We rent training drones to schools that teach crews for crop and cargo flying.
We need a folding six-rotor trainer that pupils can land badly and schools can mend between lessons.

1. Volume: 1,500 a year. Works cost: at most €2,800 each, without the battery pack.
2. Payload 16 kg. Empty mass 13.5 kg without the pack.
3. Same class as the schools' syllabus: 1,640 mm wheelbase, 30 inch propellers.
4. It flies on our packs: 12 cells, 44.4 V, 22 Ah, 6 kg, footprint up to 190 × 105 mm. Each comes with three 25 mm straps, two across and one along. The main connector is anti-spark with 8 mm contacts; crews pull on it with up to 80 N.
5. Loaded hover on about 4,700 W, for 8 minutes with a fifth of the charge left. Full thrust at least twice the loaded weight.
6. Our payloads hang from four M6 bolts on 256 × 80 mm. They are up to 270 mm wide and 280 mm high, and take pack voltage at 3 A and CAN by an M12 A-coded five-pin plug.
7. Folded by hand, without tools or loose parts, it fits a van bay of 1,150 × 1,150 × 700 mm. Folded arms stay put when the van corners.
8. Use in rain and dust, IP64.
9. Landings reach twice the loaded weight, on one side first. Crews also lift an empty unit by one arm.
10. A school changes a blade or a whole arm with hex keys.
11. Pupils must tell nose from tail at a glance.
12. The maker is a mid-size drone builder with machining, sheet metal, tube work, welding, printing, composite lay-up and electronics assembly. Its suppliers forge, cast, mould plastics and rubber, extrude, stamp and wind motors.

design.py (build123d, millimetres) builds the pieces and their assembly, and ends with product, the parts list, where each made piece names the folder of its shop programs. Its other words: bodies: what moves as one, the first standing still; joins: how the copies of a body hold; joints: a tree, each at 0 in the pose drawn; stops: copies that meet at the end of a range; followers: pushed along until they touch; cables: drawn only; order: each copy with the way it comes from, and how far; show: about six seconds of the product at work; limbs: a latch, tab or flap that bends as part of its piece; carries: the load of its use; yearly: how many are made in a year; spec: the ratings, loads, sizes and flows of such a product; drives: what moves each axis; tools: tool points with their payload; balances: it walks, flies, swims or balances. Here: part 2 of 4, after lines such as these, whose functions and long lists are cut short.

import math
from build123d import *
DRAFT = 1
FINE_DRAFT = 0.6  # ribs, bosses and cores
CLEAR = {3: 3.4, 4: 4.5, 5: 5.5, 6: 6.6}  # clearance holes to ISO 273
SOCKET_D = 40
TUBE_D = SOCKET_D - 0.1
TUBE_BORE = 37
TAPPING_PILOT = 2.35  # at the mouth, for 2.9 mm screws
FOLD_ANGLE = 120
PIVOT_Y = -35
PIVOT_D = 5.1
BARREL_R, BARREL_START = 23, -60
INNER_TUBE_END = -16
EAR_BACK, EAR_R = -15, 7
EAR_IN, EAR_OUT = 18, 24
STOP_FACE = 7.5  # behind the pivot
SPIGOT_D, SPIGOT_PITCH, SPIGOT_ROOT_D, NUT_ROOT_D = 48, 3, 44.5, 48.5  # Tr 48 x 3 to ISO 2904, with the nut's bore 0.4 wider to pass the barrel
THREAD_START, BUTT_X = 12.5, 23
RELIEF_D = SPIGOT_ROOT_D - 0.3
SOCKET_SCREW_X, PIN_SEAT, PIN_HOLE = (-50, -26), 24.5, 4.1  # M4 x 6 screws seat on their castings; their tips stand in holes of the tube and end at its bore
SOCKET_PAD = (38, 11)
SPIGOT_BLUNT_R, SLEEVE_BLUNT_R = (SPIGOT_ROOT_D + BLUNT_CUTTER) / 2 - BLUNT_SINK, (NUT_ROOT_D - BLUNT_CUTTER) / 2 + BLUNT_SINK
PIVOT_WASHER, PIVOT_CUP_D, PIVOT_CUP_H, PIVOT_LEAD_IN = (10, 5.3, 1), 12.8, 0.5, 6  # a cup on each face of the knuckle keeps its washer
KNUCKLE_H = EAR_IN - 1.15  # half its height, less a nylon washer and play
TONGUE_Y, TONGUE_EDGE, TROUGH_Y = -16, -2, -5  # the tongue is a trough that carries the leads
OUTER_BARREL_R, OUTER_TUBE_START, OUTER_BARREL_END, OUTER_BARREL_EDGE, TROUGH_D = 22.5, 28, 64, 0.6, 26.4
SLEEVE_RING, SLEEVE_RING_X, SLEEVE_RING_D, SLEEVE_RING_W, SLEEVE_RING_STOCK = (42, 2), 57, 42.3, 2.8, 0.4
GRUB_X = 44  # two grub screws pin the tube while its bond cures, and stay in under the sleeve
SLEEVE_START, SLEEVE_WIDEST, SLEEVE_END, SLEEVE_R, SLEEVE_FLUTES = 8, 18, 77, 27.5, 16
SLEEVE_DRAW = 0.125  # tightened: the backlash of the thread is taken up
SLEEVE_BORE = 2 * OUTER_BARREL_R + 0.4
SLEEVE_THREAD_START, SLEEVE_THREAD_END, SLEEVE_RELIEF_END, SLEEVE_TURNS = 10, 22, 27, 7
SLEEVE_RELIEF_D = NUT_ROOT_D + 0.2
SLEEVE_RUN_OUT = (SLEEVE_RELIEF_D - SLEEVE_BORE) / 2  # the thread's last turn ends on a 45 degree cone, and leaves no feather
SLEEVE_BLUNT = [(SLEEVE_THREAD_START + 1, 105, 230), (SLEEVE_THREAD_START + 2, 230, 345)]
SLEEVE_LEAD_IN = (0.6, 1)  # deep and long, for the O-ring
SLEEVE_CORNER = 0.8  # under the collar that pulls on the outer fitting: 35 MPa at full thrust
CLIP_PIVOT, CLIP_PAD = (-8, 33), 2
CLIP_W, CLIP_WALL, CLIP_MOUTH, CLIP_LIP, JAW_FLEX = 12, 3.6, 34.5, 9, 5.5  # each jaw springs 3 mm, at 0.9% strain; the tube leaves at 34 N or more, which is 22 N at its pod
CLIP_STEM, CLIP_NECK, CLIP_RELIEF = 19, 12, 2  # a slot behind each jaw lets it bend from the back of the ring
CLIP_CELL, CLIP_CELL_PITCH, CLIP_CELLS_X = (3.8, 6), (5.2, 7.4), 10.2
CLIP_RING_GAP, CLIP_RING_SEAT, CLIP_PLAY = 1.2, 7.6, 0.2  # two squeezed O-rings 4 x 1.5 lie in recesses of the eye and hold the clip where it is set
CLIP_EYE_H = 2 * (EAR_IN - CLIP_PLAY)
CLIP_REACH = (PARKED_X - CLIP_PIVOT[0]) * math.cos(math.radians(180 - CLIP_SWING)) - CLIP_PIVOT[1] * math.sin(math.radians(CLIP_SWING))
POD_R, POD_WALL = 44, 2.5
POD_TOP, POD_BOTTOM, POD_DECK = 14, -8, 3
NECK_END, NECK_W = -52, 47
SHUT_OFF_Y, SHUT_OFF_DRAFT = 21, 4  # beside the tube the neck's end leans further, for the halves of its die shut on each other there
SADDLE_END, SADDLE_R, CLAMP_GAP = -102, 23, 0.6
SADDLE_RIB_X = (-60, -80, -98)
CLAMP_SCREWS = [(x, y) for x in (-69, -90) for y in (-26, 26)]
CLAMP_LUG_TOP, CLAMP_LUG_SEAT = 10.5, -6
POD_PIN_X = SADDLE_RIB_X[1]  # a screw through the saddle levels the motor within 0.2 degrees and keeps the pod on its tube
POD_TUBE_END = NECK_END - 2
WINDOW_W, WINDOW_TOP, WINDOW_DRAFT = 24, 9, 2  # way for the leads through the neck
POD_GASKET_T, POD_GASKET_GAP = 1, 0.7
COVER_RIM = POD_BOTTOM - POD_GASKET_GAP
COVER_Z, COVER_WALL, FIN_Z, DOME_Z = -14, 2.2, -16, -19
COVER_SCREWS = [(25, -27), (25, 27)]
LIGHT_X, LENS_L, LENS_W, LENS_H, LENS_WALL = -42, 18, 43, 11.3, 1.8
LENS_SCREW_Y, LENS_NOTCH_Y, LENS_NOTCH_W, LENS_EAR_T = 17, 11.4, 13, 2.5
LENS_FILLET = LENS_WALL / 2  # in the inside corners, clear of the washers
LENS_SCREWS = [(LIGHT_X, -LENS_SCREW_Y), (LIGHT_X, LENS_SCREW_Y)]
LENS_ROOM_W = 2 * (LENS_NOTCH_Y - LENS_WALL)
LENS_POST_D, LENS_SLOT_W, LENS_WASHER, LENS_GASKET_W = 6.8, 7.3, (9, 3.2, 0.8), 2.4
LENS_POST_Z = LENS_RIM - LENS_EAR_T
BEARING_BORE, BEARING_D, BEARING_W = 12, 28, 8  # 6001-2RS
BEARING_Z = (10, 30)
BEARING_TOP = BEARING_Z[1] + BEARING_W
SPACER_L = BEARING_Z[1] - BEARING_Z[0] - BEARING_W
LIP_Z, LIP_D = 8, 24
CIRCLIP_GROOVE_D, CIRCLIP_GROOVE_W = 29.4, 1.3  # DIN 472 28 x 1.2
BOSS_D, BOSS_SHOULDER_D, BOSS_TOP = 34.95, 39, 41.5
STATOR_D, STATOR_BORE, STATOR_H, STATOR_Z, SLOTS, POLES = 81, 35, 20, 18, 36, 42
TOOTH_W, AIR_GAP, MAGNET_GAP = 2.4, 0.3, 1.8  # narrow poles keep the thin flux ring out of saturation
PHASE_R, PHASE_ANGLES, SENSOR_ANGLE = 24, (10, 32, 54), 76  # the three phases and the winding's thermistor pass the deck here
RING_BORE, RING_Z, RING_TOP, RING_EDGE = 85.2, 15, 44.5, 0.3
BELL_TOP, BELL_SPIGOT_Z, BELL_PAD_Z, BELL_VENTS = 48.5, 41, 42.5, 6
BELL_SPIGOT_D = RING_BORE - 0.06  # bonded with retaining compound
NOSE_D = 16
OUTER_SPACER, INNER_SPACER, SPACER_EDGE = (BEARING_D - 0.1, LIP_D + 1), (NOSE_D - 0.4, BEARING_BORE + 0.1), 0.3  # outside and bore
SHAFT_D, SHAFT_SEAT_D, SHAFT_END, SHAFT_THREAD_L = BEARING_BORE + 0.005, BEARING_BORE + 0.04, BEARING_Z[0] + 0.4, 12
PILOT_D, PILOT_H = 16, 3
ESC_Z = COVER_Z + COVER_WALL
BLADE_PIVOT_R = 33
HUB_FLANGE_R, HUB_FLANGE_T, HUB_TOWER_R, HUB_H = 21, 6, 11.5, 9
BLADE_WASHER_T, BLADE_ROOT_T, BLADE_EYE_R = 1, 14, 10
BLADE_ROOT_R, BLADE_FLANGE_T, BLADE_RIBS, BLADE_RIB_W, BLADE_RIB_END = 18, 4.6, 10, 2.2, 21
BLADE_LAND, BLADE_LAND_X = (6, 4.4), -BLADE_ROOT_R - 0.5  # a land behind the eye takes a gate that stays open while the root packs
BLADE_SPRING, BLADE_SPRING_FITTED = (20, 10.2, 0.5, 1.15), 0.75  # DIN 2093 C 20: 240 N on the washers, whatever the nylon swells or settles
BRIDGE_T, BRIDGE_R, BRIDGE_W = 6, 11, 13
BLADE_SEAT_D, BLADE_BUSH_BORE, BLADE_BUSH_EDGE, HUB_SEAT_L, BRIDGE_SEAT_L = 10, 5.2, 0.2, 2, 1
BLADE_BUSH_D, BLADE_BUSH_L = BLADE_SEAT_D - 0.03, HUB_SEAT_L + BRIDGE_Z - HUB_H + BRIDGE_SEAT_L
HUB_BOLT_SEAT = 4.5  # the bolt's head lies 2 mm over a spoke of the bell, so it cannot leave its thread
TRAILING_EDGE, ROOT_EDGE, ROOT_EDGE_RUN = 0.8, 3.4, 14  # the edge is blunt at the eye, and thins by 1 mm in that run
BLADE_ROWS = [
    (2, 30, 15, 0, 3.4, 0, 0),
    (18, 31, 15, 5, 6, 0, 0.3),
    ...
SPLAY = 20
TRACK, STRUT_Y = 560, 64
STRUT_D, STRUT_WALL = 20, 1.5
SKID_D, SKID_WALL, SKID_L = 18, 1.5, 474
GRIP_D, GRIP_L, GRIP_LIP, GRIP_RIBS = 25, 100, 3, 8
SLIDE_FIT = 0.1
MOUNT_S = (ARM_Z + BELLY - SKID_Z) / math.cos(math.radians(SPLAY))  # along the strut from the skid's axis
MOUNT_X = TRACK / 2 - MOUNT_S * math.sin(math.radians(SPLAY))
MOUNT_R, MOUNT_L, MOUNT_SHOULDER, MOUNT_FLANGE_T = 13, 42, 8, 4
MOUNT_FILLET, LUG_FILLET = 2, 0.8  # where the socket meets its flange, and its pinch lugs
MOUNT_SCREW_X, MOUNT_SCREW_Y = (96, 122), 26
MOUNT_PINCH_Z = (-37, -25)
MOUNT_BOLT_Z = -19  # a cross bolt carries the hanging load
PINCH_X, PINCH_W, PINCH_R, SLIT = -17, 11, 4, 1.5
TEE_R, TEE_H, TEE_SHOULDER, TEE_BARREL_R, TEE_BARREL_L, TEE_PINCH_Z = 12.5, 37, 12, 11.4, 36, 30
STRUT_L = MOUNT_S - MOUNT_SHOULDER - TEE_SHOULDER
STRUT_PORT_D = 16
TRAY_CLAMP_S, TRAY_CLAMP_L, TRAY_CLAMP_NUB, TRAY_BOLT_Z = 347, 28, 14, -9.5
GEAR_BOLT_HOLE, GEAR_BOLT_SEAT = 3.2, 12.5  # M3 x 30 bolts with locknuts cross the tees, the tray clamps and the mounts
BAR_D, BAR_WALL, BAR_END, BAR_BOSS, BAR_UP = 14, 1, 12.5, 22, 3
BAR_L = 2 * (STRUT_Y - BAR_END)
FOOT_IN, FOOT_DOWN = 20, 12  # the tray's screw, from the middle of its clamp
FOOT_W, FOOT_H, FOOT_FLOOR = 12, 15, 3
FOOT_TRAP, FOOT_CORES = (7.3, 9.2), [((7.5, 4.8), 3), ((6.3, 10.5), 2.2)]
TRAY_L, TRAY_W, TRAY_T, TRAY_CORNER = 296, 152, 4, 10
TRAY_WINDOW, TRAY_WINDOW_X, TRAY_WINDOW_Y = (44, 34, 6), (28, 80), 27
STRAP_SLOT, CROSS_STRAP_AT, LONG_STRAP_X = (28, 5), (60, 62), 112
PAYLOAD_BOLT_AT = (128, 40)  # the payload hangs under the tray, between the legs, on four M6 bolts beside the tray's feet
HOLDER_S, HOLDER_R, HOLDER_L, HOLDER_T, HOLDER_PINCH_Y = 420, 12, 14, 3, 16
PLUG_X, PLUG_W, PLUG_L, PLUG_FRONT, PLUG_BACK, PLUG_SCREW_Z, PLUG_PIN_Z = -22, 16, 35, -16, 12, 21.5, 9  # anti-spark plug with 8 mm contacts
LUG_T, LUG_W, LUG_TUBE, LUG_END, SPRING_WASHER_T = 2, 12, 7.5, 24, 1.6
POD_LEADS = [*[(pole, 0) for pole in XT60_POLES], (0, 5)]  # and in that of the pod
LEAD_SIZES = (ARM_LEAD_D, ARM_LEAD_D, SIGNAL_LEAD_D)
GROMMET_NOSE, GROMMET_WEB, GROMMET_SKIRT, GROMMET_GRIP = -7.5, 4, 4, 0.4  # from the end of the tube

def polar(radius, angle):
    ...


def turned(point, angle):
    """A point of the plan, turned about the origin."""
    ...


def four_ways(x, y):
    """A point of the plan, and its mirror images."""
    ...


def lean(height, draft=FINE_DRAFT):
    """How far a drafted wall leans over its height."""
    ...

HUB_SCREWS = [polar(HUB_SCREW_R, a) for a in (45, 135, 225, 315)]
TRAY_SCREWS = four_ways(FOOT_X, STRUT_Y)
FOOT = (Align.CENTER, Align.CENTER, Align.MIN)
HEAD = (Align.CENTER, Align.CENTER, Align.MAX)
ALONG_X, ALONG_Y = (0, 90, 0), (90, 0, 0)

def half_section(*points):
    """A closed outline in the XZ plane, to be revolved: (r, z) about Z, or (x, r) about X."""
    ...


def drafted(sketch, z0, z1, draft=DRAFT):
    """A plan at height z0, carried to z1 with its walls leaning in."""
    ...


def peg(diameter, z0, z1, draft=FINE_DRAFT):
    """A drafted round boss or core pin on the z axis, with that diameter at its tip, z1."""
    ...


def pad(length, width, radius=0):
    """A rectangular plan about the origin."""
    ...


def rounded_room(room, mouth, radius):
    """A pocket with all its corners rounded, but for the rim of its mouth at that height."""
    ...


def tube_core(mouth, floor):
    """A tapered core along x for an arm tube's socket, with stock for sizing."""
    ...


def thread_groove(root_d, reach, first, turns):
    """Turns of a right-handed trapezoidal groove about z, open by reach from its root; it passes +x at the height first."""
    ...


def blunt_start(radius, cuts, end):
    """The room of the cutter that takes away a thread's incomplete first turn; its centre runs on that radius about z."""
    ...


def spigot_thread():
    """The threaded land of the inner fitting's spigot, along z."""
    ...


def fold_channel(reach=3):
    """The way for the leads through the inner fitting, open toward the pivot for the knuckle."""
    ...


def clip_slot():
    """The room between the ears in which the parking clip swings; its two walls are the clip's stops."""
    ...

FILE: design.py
def make_inner_fitting(machined=True):
    end, spigot = (THREAD_START, RELIEF_D / 2) if machined else (BUTT_X + 0.5, SPIGOT_D / 2 + 0.4)
    with BuildSketch() as ears:
        Polygon((EAR_BACK, CLIP_PIVOT[1] + EAR_R), (EAR_BACK, -18), (-STOP_FACE - 6, PIVOT_Y - EAR_R), (EAR_R, PIVOT_Y - EAR_R), (EAR_R, CLIP_PIVOT[1] - 1), (CLIP_PIVOT[0] + 4, CLIP_PIVOT[1] + EAR_R), align=None)
        fillet(ears.vertices().filter_by(lambda v: v.Y > CLIP_PIVOT[1] or v.X > 0 > v.Y), EAR_R - 0.5)
    with BuildPart() as barrel:
        revolve(half_section((BARREL_START, 0), (BARREL_START, BARREL_R - 0.7), (BARREL_START + 1.5, BARREL_R), (EAR_R - 2, BARREL_R), (EAR_R - 0.5, SPIGOT_D / 2 + 0.4), (SLEEVE_START - 0.3, SPIGOT_D / 2 + 0.4),
                             *([(SLEEVE_START - 0.3, spigot)] if machined else []), (end, spigot), (end if machined else end + 1.5, 0)), Axis.X)
        if machined:
            add(Rot(*ALONG_X) * spigot_thread())
    with BuildPart() as fitting:
        for z in (EAR_OUT, -EAR_OUT):
            add(drafted(ears.sketch, 0, z))
            add([Pos(-8, 16.5) * drafted(pad(7, 13, 1.5), z, z / 4, 2)[0], Pos(1.4, 19) * drafted(pad(6.4, 18.4, 1.5), z, z / 16, 2)[0]], mode=Mode.SUBTRACT)
            add([Pos(x, 0) * drafted(pad(2.6, 2 * BARREL_R + 3), 0, z / 2)[0] for x in (BARREL_START + 4, -42, -34, -21)])
        for side in (-1, 1):  # a flat pad for the socket's screws, with a round boss between them
            add(Pos(sum(SOCKET_SCREW_X) / 2, 0) * drafted(pad(*SOCKET_PAD, 2), side * SOCKET_D / 4, side * PIN_SEAT, 2)[0])
        add(Pos(sum(SOCKET_SCREW_X) / 2, 0) * peg(8, PIN_SEAT, PIN_SEAT + 0.8, 20))
        add(Pos(*CLIP_PIVOT) * peg(8, 1 - EAR_OUT, -EAR_OUT - CLIP_PAD, 10))
        add(barrel.part)
        with BuildSketch():
            Polygon((EAR_BACK + 4, -20), (-38, -20), (EAR_BACK + 4, PIVOT_Y - 3), align=None)
        extrude(amount=1.5, both=True)  # gusset behind the ears
        add([tube_core(BARREL_START, INNER_TUBE_END), fold_channel(), clip_slot()], mode=Mode.SUBTRACT)
        if machined:
            revolve(half_section((BARREL_START, 0), (BARREL_START, SOCKET_D / 2 + 0.5), (BARREL_START + 0.5, SOCKET_D / 2), (INNER_TUBE_END, SOCKET_D / 2), (INNER_TUBE_END, 0)), Axis.X, mode=Mode.SUBTRACT)
            for places, diameter in (([(0, PIVOT_Y)], PIVOT_D), ([(x, 0) for x in SOCKET_SCREW_X] + [CLIP_PIVOT], 4)):
                with Locations(*places):
                    Cylinder(diameter / 2, 2 * (EAR_OUT + CLIP_PAD), mode=Mode.SUBTRACT)
            with Locations(CLIP_PIVOT):
                Cylinder(4.1 / 2, EAR_OUT, align=FOOT, mode=Mode.SUBTRACT)
            with Locations((0, PIVOT_Y, EAR_OUT)):
                CounterSinkHole(PIVOT_D / 2, PIVOT_LEAD_IN / 2, 1, 90)
    return fitting.part


def tongue_relief(reach=30):
    """The room beside and in the outer fitting's tongue, where the inner spigot and the leads lie"""
    with BuildPart() as relief:
        for x, grow in ((BUTT_X, 0), (-reach, lean(BUTT_X + reach))):
            wide = OUTER_BARREL_R + 2
            with BuildSketch(Plane.YZ.offset(x)):
                with Locations((TONGUE_Y - grow, 0)):
                    Rectangle(wide - TONGUE_Y + 2 * grow, 2 * (wide + grow), align=(Align.MIN, Align.CENTER))
                with Locations((TONGUE_EDGE - grow, 0)):
                    Rectangle(wide, 2 * (KNUCKLE_H - grow), align=(Align.MAX, Align.CENTER), mode=Mode.SUBTRACT)
                SlotCenterToCenter(-2 * TROUGH_Y, TROUGH_D + 2 * grow)
        loft(ruled=True)
        add(Pos(0, TROUGH_Y) * Rot(*ALONG_X) * peg(TROUGH_D, -EAR_R, 5 - EAR_R, 30))  # a flared lip for the loom to slide over
    return relief.part


def outer_port():
    """Leads the trough on into the tube, without a step on the side where the loom runs"""
    return Pos(0, TROUGH_Y) * Rot(*ALONG_X) * peg(TROUGH_D - 0.4, OUTER_TUBE_START, BUTT_X, 1.5)


def make_outer_fitting(machined=True):
    heel = [turned(p, FOLD_ANGLE) for p in ((-STOP_FACE, -1), (-STOP_FACE, 0.2 - EAR_R))]
    stock, flank = (0, 0) if machined else (SLEEVE_RING_STOCK, 0.1)
    barrel, groove, root, neck = OUTER_BARREL_R, SLEEVE_RING_W / 2 - stock, SLEEVE_RING_D / 2 + stock, TONGUE_Y + 2 - PIVOT_Y
    with BuildSketch() as knuckle:
        with Locations((0, PIVOT_Y)):
            Polygon((EAR_R, neck), (-EAR_R, neck), (-EAR_R, -EAR_R), (1, -EAR_R), *heel, (EAR_R, 2), align=None)
        fillet(knuckle.vertices().group_by(Axis.X)[0].sort_by(Axis.Y)[0], EAR_R)
    with BuildPart() as fitting:
        revolve(half_section((1 - EAR_R, 0), (1 - EAR_R, barrel), (SLEEVE_RING_X - groove - flank, barrel), (SLEEVE_RING_X - groove, root), (SLEEVE_RING_X + groove, root),
                             (SLEEVE_RING_X + groove + flank, barrel), (OUTER_BARREL_END - OUTER_BARREL_EDGE, barrel), (OUTER_BARREL_END, barrel - OUTER_BARREL_EDGE), (OUTER_BARREL_END, 0)), Axis.X)
        add(drafted(knuckle.sketch, 0, KNUCKLE_H) + drafted(knuckle.sketch, 0, -KNUCKLE_H))
        add([tongue_relief(), tube_core(OUTER_BARREL_END, OUTER_TUBE_START), outer_port()], mode=Mode.SUBTRACT)
        for z in (-KNUCKLE_H, KNUCKLE_H):  # cups for the washers; the neck is cored to an H section
            rim = z + math.copysign(PIVOT_CUP_H, z)
            add(Pos(0, PIVOT_Y) * peg(PIVOT_CUP_D, z, rim, 5))
            add([Pos(0, PIVOT_Y) * peg(PIVOT_WASHER[0] + 0.2, rim, z, 5), Pos(0, PIVOT_Y) * peg(3.8, z, 0, DRAFT), Pos(0, PIVOT_Y + 11) * drafted(pad(7, 8, 2.5), z, z / 8, 2)[0]], mode=Mode.SUBTRACT)
        if machined:
            revolve(half_section((OUTER_BARREL_END, 0), (OUTER_BARREL_END, SOCKET_D / 2 + 0.5), (OUTER_BARREL_END - 0.5, SOCKET_D / 2), (OUTER_TUBE_START, SOCKET_D / 2), (OUTER_TUBE_START, 0)), Axis.X, mode=Mode.SUBTRACT)
            for place, diameter in (((0, PIVOT_Y), PIVOT_D), ((GRUB_X, 0), 4)):
                with Locations(place):
                    Cylinder(diameter / 2, 2 * EAR_OUT, mode=Mode.SUBTRACT)
            with Locations((0, PIVOT_Y, KNUCKLE_H)):
                CounterSinkHole(PIVOT_D / 2, PIVOT_LEAD_IN / 2, 1, 90)
    return fitting.part


def make_lock_sleeve(machined=True):
    """A union nut that draws the two fittings together; its z points out along the arm. It is home when its mouth closes up to the inner fitting's collar."""
    core = OUTER_BARREL_R + 0.1
    with BuildPart() as sleeve:
        with BuildSketch(Plane.XZ):
            with BuildLine():
                Polyline((SLEEVE_R - 2.6, SLEEVE_END), (0, SLEEVE_END), (0, SLEEVE_START), (SLEEVE_R - 0.6, SLEEVE_START), (SLEEVE_R, SLEEVE_WIDEST), (SLEEVE_R - 0.4, 45))
                ThreePointArc((SLEEVE_R - 0.4, 45), (SLEEVE_R - 1.1, 61), (SLEEVE_R - 2.6, SLEEVE_END))
            make_face()
        revolve(axis=Axis.Z)
        flute = drafted(pad(4, 4), SLEEVE_END, SLEEVE_WIDEST + 2, FINE_DRAFT)[0]
        add([place * flute for place in PolarLocations(SLEEVE_R + 0.6, SLEEVE_FLUTES)], mode=Mode.SUBTRACT)
        revolve(half_section((0, SLEEVE_START), (core + lean(OUTER_BARREL_END - SLEEVE_START, 0.55) - 0.35, SLEEVE_START), (core - 0.35, OUTER_BARREL_END - 0.6), (core - 0.9, OUTER_BARREL_END),
                             (SOCKET_D / 2 + 0.28, OUTER_BARREL_END), (SOCKET_D / 2 + 0.15, SLEEVE_END), (0, SLEEVE_END)), Axis.Z, mode=Mode.SUBTRACT)
        if machined:
            bore, relief = SLEEVE_BORE / 2, SLEEVE_RELIEF_D / 2
            with BuildSketch(Plane.XZ) as room:
                Polygon((0, SLEEVE_START), (relief, SLEEVE_START), (relief, SLEEVE_THREAD_START), (bore, SLEEVE_THREAD_START), (bore, SLEEVE_THREAD_END - SLEEVE_RUN_OUT), (relief, SLEEVE_THREAD_END),
                        (relief, SLEEVE_RELIEF_END), (bore + SLEEVE_LEAD_IN[0], SLEEVE_RELIEF_END), (bore, SLEEVE_RELIEF_END + SLEEVE_LEAD_IN[1]), (bore, OUTER_BARREL_END), (0, OUTER_BARREL_END), align=None)
                fillet(room.vertices().group_by(Axis.Y)[-1].sort_by(Axis.X)[-1], SLEEVE_CORNER)
            revolve(axis=Axis.Z, mode=Mode.SUBTRACT)
            for turn in thread_groove(NUT_ROOT_D, -2, THREAD_START + SLEEVE_DRAW - 3 * SPIGOT_PITCH, 7):
                add(turn, mode=Mode.SUBTRACT)
            add(blunt_start(SLEEVE_BLUNT_R, SLEEVE_BLUNT, SLEEVE_START - 1), mode=Mode.SUBTRACT)
    return sleeve.part


def make_parking_clip(machined=True):
    """Lies along x from its pivot; y is up, and z across its width."""
    inner, outer, eye, lip = SOCKET_D / 2, SOCKET_D / 2 + CLIP_WALL, CLIP_EYE_H / 2, CLIP_WALL + 0.3
    jaw, relief = math.degrees(math.asin(CLIP_MOUTH / 2 / inner)), outer + CLIP_RELIEF / 2 - 0.2
    neck = math.degrees(math.asin((CLIP_NECK + CLIP_RELIEF) / 2 / relief))
    with BuildSketch() as plan:
        Polygon((1, 1.5 - eye), (CLIP_STEM, 1.5 - eye), (CLIP_STEM, eye - 1.5), (1, eye - 1.5), align=None)
        with Locations((CLIP_STEM + 1, 0)):
            Rectangle(2 * CLIP_RELIEF, CLIP_NECK + CLIP_RELIEF)
        for side in (-1, 1):
            with BuildLine(mode=Mode.PRIVATE) as slot:
                CenterArc((CLIP_REACH, 0), relief, 180 + side * neck, side * 30)
            SlotArc(slot.line.edge(), CLIP_RELIEF, mode=Mode.SUBTRACT)
        with Locations((CLIP_REACH, 0)):
            Circle(outer)
            Polygon((0, 0), polar(2 * outer, -jaw), (2 * outer, 0), polar(2 * outer, jaw), align=None, mode=Mode.SUBTRACT)
            Circle(inner, mode=Mode.SUBTRACT)
    with BuildSketch() as lips:  # lead-in for the tube
        for side in (-1, 1):
            with Locations(Pos(CLIP_REACH, 0) * Pos(*polar(inner + lip / 2, side * jaw)) * Rot(0, 0, side * 30) * Pos(CLIP_LIP / 2, 0)):
                SlotCenterToCenter(CLIP_LIP, lip)
    with BuildSketch() as cells:  # between the stem's grid of ribs
        with Locations((CLIP_CELLS_X, 0)), GridLocations(*CLIP_CELL_PITCH, 2, 4):
            RectangleRounded(*CLIP_CELL, 1.2)
        with Locations((CLIP_REACH - outer - 1.5, 0)):
            RectangleRounded(3, CLIP_NECK - 4, 1)
    with BuildPart() as clip:
        for z in (-CLIP_W / 2, CLIP_W / 2):
            add(drafted(plan.sketch, 0, z, FINE_DRAFT) + drafted(lips.sketch, 0, 0.95 * z, FINE_DRAFT))
            add(drafted(cells.sketch, z, math.copysign(1.2, z)), mode=Mode.SUBTRACT)
        Cylinder(CLIP_W / 2 - 0.6, CLIP_EYE_H, rotation=ALONG_Y)
        add([eye_core(), ring_recess(1), ring_recess(-1)], mode=Mode.SUBTRACT)
        if machined:
            Cylinder(4.3 / 2, CLIP_EYE_H, rotation=ALONG_Y, mode=Mode.SUBTRACT)
    return clip.part


def ring_recess(side):
    """The seat of a friction ring in the clip's eye, toward y on that side."""
    return Rot(*ALONG_Y) * peg(CLIP_RING_SEAT, -side * CLIP_EYE_H / 2, -side * (EAR_IN - CLIP_RING_GAP), 3)


def eye_core():
    return Rot(*ALONG_Y) * peg(3.4, -CLIP_EYE_H / 2, CLIP_EYE_H / 2)


# ---------------------------------------------------------------- motor pods


def pod_outline(inset=0.0, neck_end=NECK_END):
    with BuildSketch() as plan:
        Circle(POD_R - inset)
        Rectangle(-neck_end - inset, NECK_W - 2 * inset, align=(Align.MAX, Align.CENTER))
    return plan.sketch


def saddle(side):
    """Half of the tube clamp with its ribs and lugs: the upper for side 1, the lower for -1."""
    start = NECK_END + POD_WALL if side > 0 else NECK_END - 0.6
    ribs = [p for x in SADDLE_RIB_X for p in ((x + 2.5, SADDLE_R), (x + 1.5, SADDLE_R + 1.2), (x - 1.5, SADDLE_R + 1.2), (x - 2.5, SADDLE_R))]
    with BuildSketch() as lugs:
        with Locations(*[(x, y - math.copysign(4, y)) for x, y in CLAMP_SCREWS]):
            SlotCenterToCenter(8, 8.5, rotation=90)
    with BuildPart() as half:
        revolve(half_section((start, 0), (start, SADDLE_R), *ribs, (SADDLE_END, SADDLE_R), (SADDLE_END, 0)), Axis.X)
        add(Pos((start + SADDLE_END) / 2, 0) * drafted(pad(start - SADDLE_END - 0.1, 70), side * CLAMP_GAP, side * 30)[0], mode=Mode.INTERSECT)
        add(drafted(lugs.sketch, side * CLAMP_GAP, CLAMP_LUG_TOP if side > 0 else CLAMP_LUG_SEAT, 1.5))
    return half.part


def under_saddle():
    """The room of the tube and the clamp cap, up to the pod's neck."""
    with BuildPart() as room:
        with Locations((NECK_END + 1, 0)):
            Cylinder(TUBE_D / 2, 80, rotation=ALONG_X, align=HEAD)
        with Locations((NECK_END + 1, 0, CLAMP_GAP)):
            Box(80, 100, 30, align=(Align.MAX, Align.CENTER, Align.MAX))
        add(Pos(NECK_END - 50, 0) * drafted(pad(100 + 2 * lean(12, DRAFT), 120), -12, 25)[0], mode=Mode.INTERSECT)
        corner = drafted(pad(20 + 2 * lean(12, SHUT_OFF_DRAFT), 28), -12, CLAMP_GAP, SHUT_OFF_DRAFT)[0]
        add([Pos(NECK_END - 10, side * (SHUT_OFF_Y + 14)) * corner for side in (-1, 1)])
    return room.part


def make_pod_base(machined=True):
    ceiling = POD_TOP - POD_DECK
    with BuildPart() as room:
        add(drafted(pod_outline(POD_WALL), POD_BOTTOM, ceiling, 1.5))
        add(peg(BEARING_D + 6, ceiling, LIP_Z, 10), mode=Mode.SUBTRACT)
        rib = drafted(pad(28, 2.4), ceiling, LIP_Z + 0.5, 3)[0]
        add([Rot(0, 0, a) * Pos(28, 0) * rib for a in (-135, -90, 90, 135)], mode=Mode.SUBTRACT)
        for (x, y), turn in [(p, math.degrees(math.atan2(p[1], p[0]))) for p in COVER_SCREWS] + [(p, math.copysign(90, p[1])) for p in LENS_SCREWS]:
            add(Pos(x, y) * Rot(0, 0, turn) * Pos(4, 0) * drafted(pad(15.6, 7.6, 3.7), ceiling, POD_BOTTOM)[0], mode=Mode.SUBTRACT)
    with BuildPart() as base:
        add(drafted(pod_outline(neck_end=NECK_END - 4), POD_BOTTOM, POD_TOP))
        add([saddle(1), Pos(POD_PIN_X, 0) * peg(8, SOCKET_D / 2, PIN_SEAT, 10)])
        # boss for the stator and both bearings
        add(peg(BOSS_SHOULDER_D, POD_TOP, STATOR_Z, 3))
        if machined:
            with Locations((0, 0, STATOR_Z)):
                Cylinder(BOSS_D / 2, BOSS_TOP - STATOR_Z, align=FOOT)
            chamfer(base.faces().sort_by(Axis.Z)[-1].edges(), 0.5)
        else:
            add(peg(BOSS_D + 0.6, STATOR_Z, BOSS_TOP + 0.4, DRAFT))
        add([room.part, under_saddle()], mode=Mode.SUBTRACT)
        add(Pos(NECK_END, 0) * drafted(pad(10, WINDOW_W), POD_BOTTOM, WINDOW_TOP, WINDOW_DRAFT)[0], mode=Mode.SUBTRACT)
        add([peg(BEARING_D - 1.8, BOSS_TOP + 1, BEARING_Z[0] + 0.3, DRAFT), peg(LIP_D, BEARING_Z[0] + 1, LIP_Z, 3)], mode=Mode.SUBTRACT)
        if machined:
            seat, groove, groove_top = BEARING_D / 2, CIRCLIP_GROOVE_D / 2, BEARING_TOP + CIRCLIP_GROOVE_W
            revolve(half_section((0, BEARING_Z[0]), (seat, BEARING_Z[0]), (seat, BEARING_TOP), (groove, BEARING_TOP), (groove, groove_top), (seat, groove_top),
                                 (seat, BOSS_TOP - 0.5), (seat + 0.5, BOSS_TOP), (0, BOSS_TOP)), Axis.Z, mode=Mode.SUBTRACT)
            with Locations(*[(*polar(PHASE_R, a), POD_TOP) for a in (*PHASE_ANGLES, SENSOR_ANGLE)]):
                Cylinder(2, POD_DECK, align=HEAD, mode=Mode.SUBTRACT)
            with Locations(*[(*p, POD_BOTTOM) for p in COVER_SCREWS + LENS_SCREWS]):
                Cylinder(3 / 2, 10, align=FOOT, mode=Mode.SUBTRACT)
            with Locations(*CLAMP_SCREWS):
                Cylinder(3 / 2, CLAMP_LUG_TOP, align=FOOT, mode=Mode.SUBTRACT)
            with Locations((POD_PIN_X, 0)):
                Cylinder(4 / 2, PIN_SEAT, align=FOOT, mode=Mode.SUBTRACT)
    return base.part


def make_clamp_cap(machined=True):
    with BuildPart() as cap:
        add(saddle(-1))
        Cylinder(TUBE_D / 2, -3 * SADDLE_END, rotation=ALONG_X, mode=Mode.SUBTRACT)
        add([Pos(*p) * peg(CLEAR[3], CLAMP_LUG_SEAT, 0, 1.5) for p in CLAMP_SCREWS], mode=Mode.SUBTRACT)
    return cap.part


def make_pod_cover():
    """Heat sink of the speed controller, finned below; its screw bosses limit the gasket's squeeze."""
    with BuildPart() as cover:
        add(drafted(pod_outline(0.5, NECK_END + 0.1), COVER_RIM, COVER_Z, 8))
        with Locations((NECK_END + 1.6, 0, COVER_RIM)):
            Box(2, 20, 1, align=HEAD)  # land for the gate
        for k in range(-4, 5):
            y = 7 * k
            front = math.sqrt((POD_R - 5) ** 2 - y**2) if abs(y) < 20 else 18
            back = -min(math.sqrt((POD_R - 5) ** 2 - y**2), 30)
            add(Pos((front + back) / 2, y) * drafted(pad(front - back, 2.4, 1), COVER_Z, FIN_Z, 5)[0])
        add(peg(14, COVER_Z, DOME_Z, 45))
        add(drafted(pod_outline(POD_WALL + 0.5, NECK_END + 0.1), COVER_RIM, ESC_Z, 8) + [peg(12.2, ESC_Z, DOME_Z + COVER_WALL, 45)], mode=Mode.SUBTRACT)
        add([Pos(*p) * peg(7, ESC_Z, POD_BOTTOM, 3) for p in COVER_SCREWS + LENS_SCREWS] + [Pos(*p) * peg(LENS_POST_D, COVER_Z, LENS_POST_Z, 2) for p in LENS_SCREWS])
        add([Pos(*p) * peg(CLEAR[3], seat, POD_BOTTOM, 2) for places, seat in ((COVER_SCREWS, COVER_Z), (LENS_SCREWS, LENS_POST_Z)) for p in places], mode=Mode.SUBTRACT)
        add(Pos(LIGHT_X, 0) * peg(5, COVER_Z, ESC_Z, 3), mode=Mode.SUBTRACT)
    return cover.part


def make_pod_gasket():
    """Lies on the cover's rim"""
    with BuildPart() as gasket:
        with BuildSketch():
            add(pod_outline(0.3, NECK_END + 0.1))
            add(pod_outline(POD_WALL + 0.3, NECK_END + 0.1), mode=Mode.SUBTRACT)
        extrude(amount=POD_GASKET_T)
    return gasket.part


def make_pod_grommet():
    """Plugs the outer tube and the window of the pod's neck; the leads slide in it. z = 0 is the tube's end, and -x is up"""
    rim, skirt, flange = TUBE_D / 2 - 0.1, TUBE_BORE / 2 + GROMMET_GRIP, NECK_END - POD_TUBE_END + GROMMET_GRIP
    nose, foot = flange + POD_WALL + 0.6, WINDOW_W / 2 + GROMMET_GRIP
    top = foot - lean(WINDOW_TOP - POD_BOTTOM, WINDOW_DRAFT)
    with BuildPart() as grommet:
        revolve(half_section((0, flange), (rim, flange), (rim, 0), (skirt, 0), (skirt, 1 - GROMMET_SKIRT), (skirt - 0.8, -GROMMET_SKIRT), (skirt - 2.8, -GROMMET_SKIRT), (skirt - 3, 0), (0, 0)), Axis.Z)
        with BuildSketch(Plane.XY.offset(flange)):
            Polygon((-POD_BOTTOM, -foot), (-POD_BOTTOM, foot), (-WINDOW_TOP - GROMMET_GRIP, top), (-WINDOW_TOP - GROMMET_GRIP, -top), align=None)
        extrude(amount=nose - flange, taper=DRAFT)
        for (y, z), diameter in zip(POD_LEADS, LEAD_SIZES):
            with Locations((-z, y)):
                Cylinder(diameter / 2 - 0.1, nose, align=FOOT, mode=Mode.SUBTRACT)
    return grommet.part


def make_pod_lens():
    """Cover of the navigation light, notched at each end down to a slotted ear; z = 0 is its rim."""
    with BuildSketch() as notches:
        with GridLocations(0, 2 * LENS_NOTCH_Y + LENS_W / 2, 1, 2):
            RectangleRounded(LENS_NOTCH_W, LENS_W / 2, 2.5)
    with BuildSketch() as slots:
        for side in (-1, 1):
            SlotCenterPoint((0, side * LENS_W / 2), (0, side * LENS_SCREW_Y), LENS_SLOT_W)
    with BuildPart() as lens:
        add(drafted(pad(LENS_L, LENS_W, 3), 0, -LENS_H, 2))
        add(rounded_room(drafted(pad(LENS_L - 2 * LENS_WALL, LENS_ROOM_W, 1.5), 0, LENS_WALL - LENS_H, 2)[0], 0, LENS_FILLET), mode=Mode.SUBTRACT)
        add([rounded_room(notch, -LENS_H, LENS_FILLET) for notch in drafted(notches.sketch, -LENS_H, -LENS_EAR_T)], mode=Mode.SUBTRACT)
        add(drafted(slots.sketch, -LENS_EAR_T, 0), mode=Mode.SUBTRACT)
    return lens.part


def make_lens_gasket():
    """Lies on the pod's cover, round the light and the hole for its lead"""
    with BuildPart() as gasket:
        with BuildSketch():
            RectangleRounded(LENS_L - 1, LENS_ROOM_W + 2 * LENS_GASKET_W, LENS_GASKET_W)
            Rectangle(LENS_L - 1 - 2 * LENS_GASKET_W, LENS_ROOM_W, mode=Mode.SUBTRACT)
        extrude(amount=POD_GASKET_T)
    return gasket.part


def make_ring(outside, bore, height, edge=0.0):
    with BuildPart() as ring:
        with BuildSketch():
            Circle(outside / 2)
            Circle(bore / 2, mode=Mode.SUBTRACT)
        extrude(amount=height)
        if edge:
            chamfer(ring.edges().filter_by(GeomType.CIRCLE), edge)
    return ring.part


def make_outer_spacer():
    return make_ring(*OUTER_SPACER, SPACER_L, SPACER_EDGE)


def make_inner_spacer():
    return make_ring(*INNER_SPACER, SPACER_L, SPACER_EDGE)


def make_flux_ring():
    return make_ring(2 * POD_R, RING_BORE, RING_TOP - RING_Z, RING_EDGE)


def bell_vent():
    with BuildSketch() as vent:
        Polygon(polar(24, -19), polar(38.5, -23), polar(38.5, 0), polar(38.5, 23), polar(24, 19), align=None)
        fillet(vent.vertices(), 3)
    return vent.sketch

def make_bell_cap(machined=True):
    stock = 0 if machined else 0.4
    spigot, under, top = BELL_SPIGOT_D / 2 + stock, BELL_TOP - 3, BELL_TOP + stock
    rim = [(spigot - 0.4, BELL_SPIGOT_Z), (spigot, BELL_SPIGOT_Z + 0.7), (spigot, RING_TOP), (POD_R, RING_TOP), (POD_R, top - 1), (POD_R - 1, top)]
    cast_rim = [(spigot - 0.1, BELL_SPIGOT_Z), (spigot, RING_TOP), (POD_R + stock, RING_TOP), (POD_R + stock - 0.1, top)]
    with BuildPart() as cap:
        revolve(half_section((0, BEARING_TOP - stock), (NOSE_D / 2, BEARING_TOP - stock), (NOSE_D / 2 + 0.3, BELL_PAD_Z), (20, BELL_PAD_Z), (22, under), (39.5, under), (40, BELL_SPIGOT_Z),
                             *(rim if machined else cast_rim), (0, top)), Axis.Z)
        vent = drafted(bell_vent(), BELL_TOP + 0.5, under - 0.5, 3)[0]
        add([place * vent for place in PolarLocations(0, BELL_VENTS, 180 / BELL_VENTS)], mode=Mode.SUBTRACT)
        add(peg(BEARING_BORE - 1.2, BEARING_TOP - 1, top, 1.5), mode=Mode.SUBTRACT)
        if machined:
            Cylinder(BEARING_BORE / 2, BELL_TOP, align=FOOT, mode=Mode.SUBTRACT)
            with Locations(*HUB_SCREWS):
                Cylinder(4 / 2, BELL_TOP, align=FOOT, mode=Mode.SUBTRACT)
    return cap.part


def make_motor_shaft():
    """Its head carries the lift of the bell and centres the propeller hub; the torque goes from bell to hub by four screws"""
    head, top = PILOT_D / 2 - 0.05, BELL_TOP + PILOT_H
    with BuildPart() as shaft:
        revolve(half_section((0, SHAFT_END), (SHAFT_D / 2 - 0.5, SHAFT_END), (SHAFT_D / 2, SHAFT_END + 0.5), (SHAFT_D / 2, BEARING_TOP + 0.5), (SHAFT_SEAT_D / 2, BEARING_TOP + 1), (SHAFT_SEAT_D / 2, BELL_TOP),
                             (head, BELL_TOP), (head, top - 0.5), (head - 0.5, top), (0, top)), Axis.Z)
        with Locations((0, 0, SHAFT_END)):
            Cylinder(5 / 2, SHAFT_THREAD_L, align=FOOT, mode=Mode.SUBTRACT)
            Cylinder(4.2 / 2, SHAFT_THREAD_L + 3, align=FOOT, mode=Mode.SUBTRACT)
    return shaft.part


# ---------------------------------------------------------------- propellers


def make_propeller_hub(machined=True):
    pivots = [(-BLADE_PIVOT_R, 0), (BLADE_PIVOT_R, 0)]
    with BuildSketch() as plan:
        Circle(HUB_FLANGE_R)
        Rectangle(2 * BLADE_PIVOT_R, 2 * HUB_TOWER_R - 3)
    with BuildPart() as hub:
        add(drafted(plan.sketch, 0, HUB_FLANGE_T, 2))
        add([Pos(*p) * peg(2 * HUB_TOWER_R - 1, 0, HUB_H, 2) for p in pivots] + [peg(PILOT_D + 5, 0, HUB_H - 0.5, 2)])
        add(drafted(pad(2 * BLADE_PIVOT_R, 5), 0, HUB_H - 1.5, 2))
        with GridLocations(0, 2 * HUB_FLANGE_R - 2, 1, 2):
            Box(5, 2, 1.5, align=FOOT)  # land for the gate, and its twin for balance
        add([Pos(*p) * peg(14, 0, HUB_BOLT_SEAT, 3) for p in pivots] + [peg(PILOT_D - 1.4, 0, HUB_H - 3.5, 3)], mode=Mode.SUBTRACT)
        add([Pos(*p) * peg(CLEAR[4] - 0.2, 0, HUB_FLANGE_T, 2) for p in HUB_SCREWS], mode=Mode.SUBTRACT)
        if machined:
            Cylinder(PILOT_D / 2, PILOT_H + 1, align=FOOT, mode=Mode.SUBTRACT)
            with Locations(*pivots):
                with Locations((0, 0, HUB_H)):
                    CounterBoreHole(BLADE_BUSH_BORE / 2, BLADE_SEAT_D / 2, HUB_SEAT_L)
    return hub.part


def make_hub_bridge():
    with BuildPart() as bridge:
        with BuildSketch() as plan:
            Rectangle(2 * BLADE_PIVOT_R, BRIDGE_W)
            with GridLocations(2 * BLADE_PIVOT_R, 0, 2, 1):
                Circle(BRIDGE_R)
            fillet(plan.vertices().filter_by(lambda v: abs(abs(v.Y) - BRIDGE_W / 2) < 0.01), 6)
            with GridLocations(2 * BLADE_PIVOT_R, 0, 2, 1):
                Circle(5 / 2, mode=Mode.SUBTRACT)
        extrude(amount=BRIDGE_T)
        with GridLocations(2 * BLADE_PIVOT_R, 0, 2, 1):
            Cylinder(BLADE_SEAT_D / 2, BRIDGE_SEAT_L, align=FOOT, mode=Mode.SUBTRACT)
    return bridge.part


def make_blade_bush():
    return make_ring(BLADE_BUSH_D, BLADE_BUSH_BORE, BLADE_BUSH_L, BLADE_BUSH_EDGE)


def blade_point(row, along, face):
    """A point of a blade section, from 0 at the leading edge to 1 at the trailing edge: face 1 is the back, -1 the underside, 0 the camber line."""
    x, chord, lead, pitch, thickness, camber, height = row
    swell, edge = 2.6 * math.sqrt(max(along, 0)) * (1 - along), max(TRAILING_EDGE, ROOT_EDGE - x / ROOT_EDGE_RUN)
    rise = 4 * camber * along * (1 - along) + face * (swell * (thickness - edge / 3) + along * edge) / 2
    y, z = turned(((0.5 - along) * chord, rise), pitch)
    return Vector(x, lead - chord / 2 + y, height + z)


def make_blade_ccw():
    stations = (0.02, 0.08, 0.2, 0.4, 0.6, 0.8, 1)
    round_it = [(s, 1) for s in stations[::-1]] + [(0, 0)] + [(s, -1) for s in stations]
    spacing = [face * math.sqrt(s) for s, face in round_it[::-1]]
    sections = []
    for row in BLADE_ROWS:
        points = [blade_point(row, s, face) for s, face in round_it]
        sections.append(Face(Wire([Edge.make_spline(points, parameters=spacing), Edge.make_line(points[-1], points[0])])))
    face, flange = BLADE_ROOT_T / 2, BLADE_FLANGE_T / 2
    upper = [(BLADE_ROOT_R - 0.1, flange), (BLADE_EYE_R + 0.1, flange), (BLADE_EYE_R, face), (0, face)]
    with BuildPart() as rib:
        add([Pos(BLADE_EYE_R + 3, 0) * drafted(pad(9, BLADE_RIB_W), 0, z, 1.5)[0] for z in (-face, face)])
        extrude(half_section((0, 0.3 - face), (BLADE_EYE_R - 0.5, 0.3 - face), (BLADE_RIB_END, 0), (BLADE_EYE_R - 0.5, face - 0.3), (0, face - 0.3)), amount=BLADE_RIB_W, both=True, mode=Mode.INTERSECT)
    with BuildPart() as blade:
        loft(sections)
        revolve(half_section(*[(r, -z) for r, z in upper[::-1]], (BLADE_ROOT_R, 0), *upper), Axis.Z)
        add([place * rib.part for place in PolarLocations(0, BLADE_RIBS, 180 / BLADE_RIBS)])
        with Locations((BLADE_LAND_X, 0)):
            Box(2, *BLADE_LAND, align=(Align.MIN, Align.CENTER, Align.CENTER))
        Cylinder(BLADE_SEAT_D / 2 + 0.1, BLADE_ROOT_T, mode=Mode.SUBTRACT)
    return blade.part


def make_blade_cw():
    with BuildPart() as blade:
        add(make_blade_ccw())
        mirror(about=Plane.XZ, mode=Mode.REPLACE)
    return blade.part


# ---------------------------------------------------------------- landing gear

LEVEL = Rot(0, SPLAY, 0)  # the floor's directions, seen from a strut
ACROSS = Rot(*ALONG_Y)  # lays a plan into the XZ plane


def pinch_lug(height):
    """A lug on the inner side of a socket, for an M3 bolt along y."""
    with BuildSketch() as plan:
        with Locations((PINCH_X + 4, height)):
            SlotCenterToCenter(8, 2 * PINCH_R)
    return [ACROSS * half for side in (-1, 1) for half in drafted(plan.sketch, 0, side * PINCH_W / 2)]


def bolt_seats(height):
    """Flats for the head and the nut of a cross bolt along y."""
    return [Pos(0, 0, height) * ACROSS * peg(6.8, side * (MOUNT_R + 1), side * GEAR_BOLT_SEAT, 2) for side in (-1, 1)]


def strut_core(mouth, floor, slit_end):
    """The tapered core of a strut's socket, with the blade that forms its slit."""
    with BuildPart() as core:
        add(peg(STRUT_D - 0.5 - 2 * lean(mouth - floor), mouth, floor))
        add(Pos(-16, 0) * drafted(pad(16, SLIT + 0.4), mouth, slit_end, FINE_DRAFT)[0])
    return core.part


def strut_socket(mouth, floor):
    """A strut's socket as sized, with its lead-in."""
    with BuildPart() as socket:
        revolve(half_section((0, mouth), (STRUT_D / 2 + 0.5, mouth), (STRUT_D / 2, mouth + math.copysign(0.5, floor - mouth)), (STRUT_D / 2, floor), (0, floor)), Axis.Z)
    return socket.part


def make_leg_mount(machined=True):
    """The origin lies on the strut's axis, in the face that bears on the body."""
    middle, length, width = sum(MOUNT_SCREW_X) / 2 - MOUNT_X, MOUNT_SCREW_X[1] - MOUNT_SCREW_X[0] + 15, MOUNT_SCREW_Y + 7
    with BuildPart() as flange:
        for y, shrink in ((-width, 1), (0, 0), (width, 1)):
            with BuildSketch(Plane.XZ.offset(y)):
                with Locations((middle, 0)):
                    Rectangle(length - 2 * shrink, MOUNT_FLANGE_T + lean(MOUNT_SCREW_Y) - shrink * lean(width), align=(Align.CENTER, Align.MAX))
        loft(ruled=True)
    with BuildPart() as mount:
        with Locations((0, 0, -MOUNT_L)):
            Cylinder(MOUNT_R, MOUNT_L + 10, rotation=(0, 0, 90), align=FOOT)
        split(bisect_by=Plane(LEVEL), keep=Keep.BOTTOM)
        add(LEVEL * flange.part)
        fillet(mount.edges(Select.NEW), MOUNT_FILLET)
        add([half for z in MOUNT_PINCH_Z for half in pinch_lug(z)])
        fillet(mount.edges(Select.NEW), LUG_FILLET)
        add([strut_core(-MOUNT_L, -MOUNT_SHOULDER, MOUNT_PINCH_Z[1] + 8), peg(STRUT_PORT_D + 1, 10, -MOUNT_SHOULDER), *bolt_seats(MOUNT_BOLT_Z)], mode=Mode.SUBTRACT)
        if machined:
            with Locations((0, 0, MOUNT_BOLT_Z)):
                Cylinder(GEAR_BOLT_HOLE / 2, 2 * MOUNT_R, rotation=ALONG_Y, mode=Mode.SUBTRACT)
            add(strut_socket(-MOUNT_L, -MOUNT_SHOULDER), mode=Mode.SUBTRACT)
            with Locations(*[(PINCH_X, 0, z) for z in MOUNT_PINCH_Z]):
                Cylinder(3.2 / 2, PINCH_W, rotation=ALONG_Y, mode=Mode.SUBTRACT)
            with Locations(*[LEVEL * Pos(x - MOUNT_X, side * MOUNT_SCREW_Y) for x in MOUNT_SCREW_X for side in (-1, 1)]):
                Cylinder(CLEAR[4] / 2, 3 * MOUNT_FLANGE_T, mode=Mode.SUBTRACT)
    return mount.part


def make_skid_tee(machined=True):
    """The origin lies where the strut's axis meets the skid's."""
    with BuildPart() as tee:
        revolve(half_section((0, 0), (TEE_R - 2, 0), (TEE_R, TEE_SHOULDER), (TEE_R, TEE_H), (0, TEE_H)), Axis.Z)
        add([ACROSS * peg(2 * TEE_BARREL_R - 0.6, 0, side * TEE_BARREL_L / 2, DRAFT) for side in (-1, 1)] + pinch_lug(TEE_PINCH_Z))
        add([Rot(*ALONG_X) * peg(6.4, 0, side * GEAR_BOLT_SEAT, 5) for side in (-1, 1)])
        add([strut_core(TEE_H, TEE_SHOULDER, TEE_PINCH_Z - 12), peg(STRUT_PORT_D - 0.3, TEE_SHOULDER, 0)], mode=Mode.SUBTRACT)
        add([ACROSS * peg(SKID_D - 0.7, side * TEE_BARREL_L / 2, 0) for side in (-1, 1)], mode=Mode.SUBTRACT)
        if machined:
            add(strut_socket(TEE_H, TEE_SHOULDER), mode=Mode.SUBTRACT)
            Cylinder((SKID_D + SLIDE_FIT) / 2, TEE_BARREL_L, rotation=ALONG_Y, mode=Mode.SUBTRACT)
            Cylinder(GEAR_BOLT_HOLE / 2, 2 * GEAR_BOLT_SEAT, rotation=ALONG_X, mode=Mode.SUBTRACT)
            with Locations((PINCH_X, 0, TEE_PINCH_Z)):
                Cylinder(3.2 / 2, PINCH_W, rotation=ALONG_Y, mode=Mode.SUBTRACT)
    return tee.part


TRAY_FOOT = LEVEL * Pos(-FOOT_IN, 0, -FOOT_DOWN)


def make_left_tray_clamp(machined=True):
    """A ring on the strut, with a socket toward +y for the tray bar and a foot, joined to it over its whole width, that traps the tray's nut."""
    bar, bolt, foot = Pos(0, 0, BAR_UP) * ACROSS, Pos(0, 0, TRAY_BOLT_Z) * ACROSS, TRAY_FOOT * ACROSS
    with BuildSketch() as ear:
        Polygon((-6, 0), (FOOT_IN - 6.5, 0), (6.5, FOOT_H + 3), (-6, FOOT_H - 1), align=None)
        fillet(ear.vertices().group_by(Axis.X)[0].sort_by(Axis.Y)[-1], 5)
    with BuildPart() as clamp:
        Cylinder(MOUNT_R, TRAY_CLAMP_L)
        add([bar * peg(BAR_D + 3.4, 0, -BAR_BOSS, DRAFT), Rot(*ALONG_X) * peg(6, 0, TRAY_CLAMP_NUB, 5)])
        add([foot * half for side in (-1, 1) for half in drafted(ear.sketch, 0, side * FOOT_W / 2, FINE_DRAFT)])
        add([foot * Pos(*p) * peg(d, side * FOOT_W / 2, side * 1.2) for p, d in FOOT_CORES for side in (-1, 1)], mode=Mode.SUBTRACT)
        add([peg(STRUT_D - 0.9, -TRAY_CLAMP_L, TRAY_CLAMP_L, 0.52), bar * peg(BAR_D + SLIDE_FIT, -BAR_BOSS, -BAR_END)], mode=Mode.SUBTRACT)
        add(foot * Pos(0, FOOT_FLOOR + FOOT_TRAP[1] / 2 - 0.1) * drafted(pad(*FOOT_TRAP), -FOOT_W / 2, 4.1, FINE_DRAFT)[0], mode=Mode.SUBTRACT)
        add(bolt_seats(TRAY_BOLT_Z), mode=Mode.SUBTRACT)
        if machined:
            Cylinder((STRUT_D + SLIDE_FIT) / 2, 2 * TRAY_CLAMP_L, mode=Mode.SUBTRACT)
            with Locations(bolt):
                Cylinder(GEAR_BOLT_HOLE / 2, 2 * MOUNT_R, mode=Mode.SUBTRACT)
            with Locations(TRAY_FOOT):
                Cylinder(4.2 / 2, FOOT_FLOOR + 1, align=FOOT, mode=Mode.SUBTRACT)
    return clamp.part


def make_right_tray_clamp(machined=True):
    with BuildPart() as clamp:
        add(make_left_tray_clamp(machined))
        mirror(about=Plane.XZ, mode=Mode.REPLACE)
    return clamp.part


def make_plug_holder(machined=True):
    """A slit ring on a tail strut, with a frame for the main plug."""
    with BuildSketch() as frame:
        with Locations((PLUG_X + 3.5, 0)):
            RectangleRounded(15, 2 * PLUG_SCREW_Z + 8, 4)
        with Locations((PLUG_X, 0)):
            RectangleRounded(PLUG_W + 0.4, PLUG_L + 0.4, 5, mode=Mode.SUBTRACT)
    with BuildPart() as holder:
        Cylinder(HOLDER_R, HOLDER_L)
        extrude(ACROSS * frame.sketch, amount=HOLDER_T, dir=(0, 1, 0))
        add([Pos(PLUG_X, 0, z) * ACROSS * peg(6, 0, 6.5, DRAFT) for z in (-PLUG_SCREW_Z, PLUG_SCREW_Z)])
        add(ACROSS * drafted(pad(10, 9, 1), -8, -HOLDER_PINCH_Y - 4)[0])
        add(Pos(-HOLDER_R - 0.4, 0) * ACROSS * drafted(pad(2.6, 2 * PLUG_SCREW_Z), 0, -PLUG_BACK)[0])  # rib against the pull on the plug
        add([peg(STRUT_D - 0.6, -HOLDER_L / 2, HOLDER_L / 2), ACROSS * drafted(pad(SLIT + 0.4, HOLDER_L + 2), -HOLDER_PINCH_Y - 4, -8, FINE_DRAFT)[0]], mode=Mode.SUBTRACT)
        add([Pos(PLUG_X, 0, z) * ACROSS * peg(TAPPING_PILOT - 2 * lean(8.2), -HOLDER_T, 8.2 - HOLDER_T) for z in (-PLUG_SCREW_Z, PLUG_SCREW_Z)], mode=Mode.SUBTRACT)
        if machined:
            Cylinder(STRUT_D / 2, HOLDER_L, mode=Mode.SUBTRACT)
            with Locations((0, HOLDER_PINCH_Y)):
                Cylinder(3.2 / 2, 12, rotation=ALONG_X, mode=Mode.SUBTRACT)
    return holder.part


def make_gear_tube(diameter, wall, length, stations):
    """Drawn tube from z = 0, with cross holes along x."""
    with BuildPart() as tube:
        add(make_ring(diameter, diameter - 2 * wall, length))
        with Locations(*[(0, 0, z) for z in stations]):
            Cylinder(GEAR_BOLT_HOLE / 2, diameter + 2, rotation=ALONG_X, mode=Mode.SUBTRACT)
    return tube.part


STRUT_TUBE = (STRUT_D, STRUT_WALL, STRUT_L, [TRAY_CLAMP_S + TRAY_BOLT_Z - TEE_SHOULDER, MOUNT_S + MOUNT_BOLT_Z - TEE_SHOULDER])
SKID_TUBE = (SKID_D, SKID_WALL, SKID_L, [SKID_L / 2 - STRUT_Y, SKID_L / 2 + STRUT_Y])


def make_strut():
    return make_gear_tube(*STRUT_TUBE)


def make_skid():
    return make_gear_tube(*SKID_TUBE)


def make_tray_bar():
    return make_ring(BAR_D, BAR_D - 2 * BAR_WALL, BAR_L)


def make_skid_sleeve():
    """Ribbed rubber foot, stretched over the skid; z = 0 is the skid's end."""
    crest, valley, pitch = GRIP_D / 2, GRIP_D / 2 - 0.9, GRIP_L / GRIP_RIBS
    grooves = [p for k in range(1, GRIP_RIBS) for p in ((crest, k * pitch - 2.2), (valley, k * pitch - 1.2), (valley, k * pitch + 1.2), (crest, k * pitch + 2.2))]
    outline = [(7.5, 0), (crest - 2, 0), (crest, 2), *grooves, (crest, GRIP_L - 1), (crest - 1, GRIP_L), (SKID_D / 2 + 0.6, GRIP_L), (SKID_D / 2 - 0.2, GRIP_L - 2), (SKID_D / 2 - 0.2, GRIP_LIP), (7.5, GRIP_LIP)]
    with BuildPart() as sleeve:
        revolve(half_section(*[(r, z - GRIP_LIP) for r, z in outline]), Axis.Z)
    return sleeve.part


def make_tray():
    with BuildPart() as tray:
        with BuildSketch():
            RectangleRounded(TRAY_L, TRAY_W, TRAY_CORNER)
            for x in TRAY_WINDOW_X:
                with Locations(*four_ways(x, TRAY_WINDOW_Y)):
                    RectangleRounded(*TRAY_WINDOW, mode=Mode.SUBTRACT)
            with Locations(*four_ways(*CROSS_STRAP_AT)):
                SlotOverall(*STRAP_SLOT, mode=Mode.SUBTRACT)
            with GridLocations(2 * LONG_STRAP_X, 0, 2, 1):
                SlotOverall(*STRAP_SLOT, rotation=90, mode=Mode.SUBTRACT)
            with Locations(*four_ways(*PAYLOAD_BOLT_AT)):
                Circle(CLEAR[6] / 2, mode=Mode.SUBTRACT)
            with Locations(*TRAY_SCREWS):
                Circle(CLEAR[4] / 2, mode=Mode.SUBTRACT)
        extrude(amount=TRAY_T)
    return tray.part


# ---------------------------------------------------------------- bought parts


def make_cap_screw(d, length):
    """ISO 4762"""
    head, key = {3: (5.5, 2.5), 4: (7, 3), 5: (8.5, 4)}[d]
    with BuildPart() as screw:
        revolve(half_section((0, -length), (0.38 * d, -length), (d / 2, 0.12 * d - length), (d / 2, 0), (head / 2, 0), (head / 2, 0.9 * d), (head / 2 - 0.08 * d, d), (0, d)), Axis.Z)
        with BuildSketch(Plane.XY.offset(d)):
            RegularPolygon(key / 2, 6, major_radius=False)
        extrude(amount=-0.55 * d, mode=Mode.SUBTRACT)
    return screw.part


def make_button_screw(d, length):
    """ISO 7380"""
    head, key = {3: (5.7, 2), 4: (7.6, 2.5), 5: (9.5, 3), 6: (10.5, 4)}[d]
    high = 0.55 * d
    with BuildPart() as screw:
        revolve(half_section((0, -length), (0.38 * d, -length), (d / 2, 0.12 * d - length), (d / 2, 0), (head / 2, 0), (head / 2, 0.15 * high), (0.45 * head, 0.4 * high), (0.62 * key, high), (0, high)), Axis.Z)
        with BuildSketch(Plane.XY.offset(high)):
            RegularPolygon(key / 2, 6, major_radius=False)
        extrude(amount=-0.6 * high, mode=Mode.SUBTRACT)
    return screw.part


def make_tapping_screw(length):
    """Pan head, 2.9 mm"""
    with BuildPart() as screw:
        revolve(half_section((0, -length), (0.3, -length), (1.45, 2.3 - length), (1.45, 0), (2.75, 0), (2.75, 1.4), (1.8, 2.4), (0, 2.4)), Axis.Z)
        with BuildSketch(Plane.XY.offset(2.4)):
            Rectangle(2.8, 0.6)
            Rectangle(0.6, 2.8)
        extrude(amount=-1.2, mode=Mode.SUBTRACT)
    return screw.part


def make_disc_spring():
    """DIN 2093, unloaded"""
    outside, bore, thickness, height = BLADE_SPRING
    with BuildPart() as disc:
        revolve(half_section((outside / 2, 0), (outside / 2, thickness), (bore / 2, height), (bore / 2, height - thickness)), Axis.Z)
    return disc.part


def make_grub_screw():
    """ISO 4026 M4 x 4"""
    with BuildPart() as screw:
        revolve(half_section((0, -4), (1.55, -4), (2, -3.5), (2, 0), (0, 0)), Axis.Z)
        with BuildSketch():
            RegularPolygon(1, 6, major_radius=False)
        extrude(amount=-1.5, mode=Mode.SUBTRACT)
    return screw.part


def make_locknut(d):
    """ISO 10511"""
    flats, steel, high = {3: (5.5, 2.4, 4), 4: (7, 3.2, 5), 5: (8, 4.7, 6.2)}[d]
    with BuildPart() as nut:
        with BuildSketch():
            RegularPolygon(flats / 2, 6, major_radius=False)
        extrude(amount=steel)
        with Locations((0, 0, steel)):
            Cone(0.47 * flats, 0.4 * flats, high - steel, align=FOOT)
        Hole(d / 2)
    return nut.part


def make_threaded_insert(d, length):
    """Brass heat-set insert"""
    with BuildPart() as insert:
        Cylinder(d / 2 + 0.5, length, align=HEAD)
        Hole(d / 2)
    return insert.part


def make_spring_washer():
    """DIN 127 B, M6, pressed flat"""
    with BuildPart() as washer:
        add(make_ring(11.8, 6.8, SPRING_WASHER_T))
        with Locations(Location((6, 0, SPRING_WASHER_T / 2), (30, 0, 0))):
            Box(6, 0.4, 4 * SPRING_WASHER_T, mode=Mode.SUBTRACT)
    return washer.part


def make_o_ring(bore, cord):
    with BuildPart() as ring:
        Torus((bore + cord) / 2, cord / 2)
    return ring.part


def make_circlip():
    """DIN 472 28 x 1.2, sprung into its groove"""
    with BuildPart() as ring:
        with BuildSketch():
            Circle(CIRCLIP_GROOVE_D / 2)
            with Locations((0, -0.6)):
                Circle(CIRCLIP_GROOVE_D / 2 - 2.3, mode=Mode.SUBTRACT)
            with Locations((-4.7, -11.3), (4.7, -11.3)):
                Circle(2.1)
                Circle(1, mode=Mode.SUBTRACT)
            Rectangle(5, CIRCLIP_GROOVE_D, align=(Align.CENTER, Align.MAX), mode=Mode.SUBTRACT)
        extrude(amount=1.2)
    return ring.part


def make_stator():
    with BuildPart() as stator:
        with BuildSketch():
            Circle(STATOR_D / 2)
            Circle(STATOR_D / 2 - 2, mode=Mode.SUBTRACT)
            with PolarLocations(STATOR_D / 2, SLOTS, 180 / SLOTS):
                Rectangle(6, 2, mode=Mode.SUBTRACT)
            with PolarLocations(31, SLOTS):
                Rectangle(16, TOOTH_W)
            Circle(24.5)
            Circle(STATOR_BORE / 2, mode=Mode.SUBTRACT)
        extrude(amount=STATOR_H)
        chamfer(stator.edges().filter_by(GeomType.CIRCLE).filter_by(lambda e: e.radius < STATOR_BORE / 2 + 1), 0.5)
    return stator.part


def make_winding():
    """A coil on each tooth, and the ring of their connections."""
    with BuildPart() as coil:
        for radius, width, overhang in ((25, 3.9, 2), (37.5, 5.9, 2.8)):
            with BuildSketch(Plane.YZ.offset(radius)):
                with Locations((0, STATOR_H / 2)):
                    RectangleRounded(width, STATOR_H + 2 * overhang, 0.4 * width)
        loft(ruled=True)
        with Locations((31, 0, 0)):
            Box(16, TOOTH_W, STATOR_H, align=FOOT, mode=Mode.SUBTRACT)
    with BuildPart() as winding:
        add([place * coil.part for place in PolarLocations(0, SLOTS)] + [Pos(0, 0, -2.5) * make_ring(2 * PHASE_R + 5, 2 * PHASE_R - 4, 2)])
    return winding.part


def make_magnets():
    """Arc magnets in their carrier."""
    with BuildPart() as magnets:
        with BuildSketch():
            Circle(RING_BORE / 2 - 0.03)
            Circle(STATOR_D / 2 + AIR_GAP, mode=Mode.SUBTRACT)
            with PolarLocations(STATOR_D / 2 + AIR_GAP, POLES):
                Rectangle(2.4, MAGNET_GAP, mode=Mode.SUBTRACT)
        extrude(amount=STATOR_H)
    return magnets.part
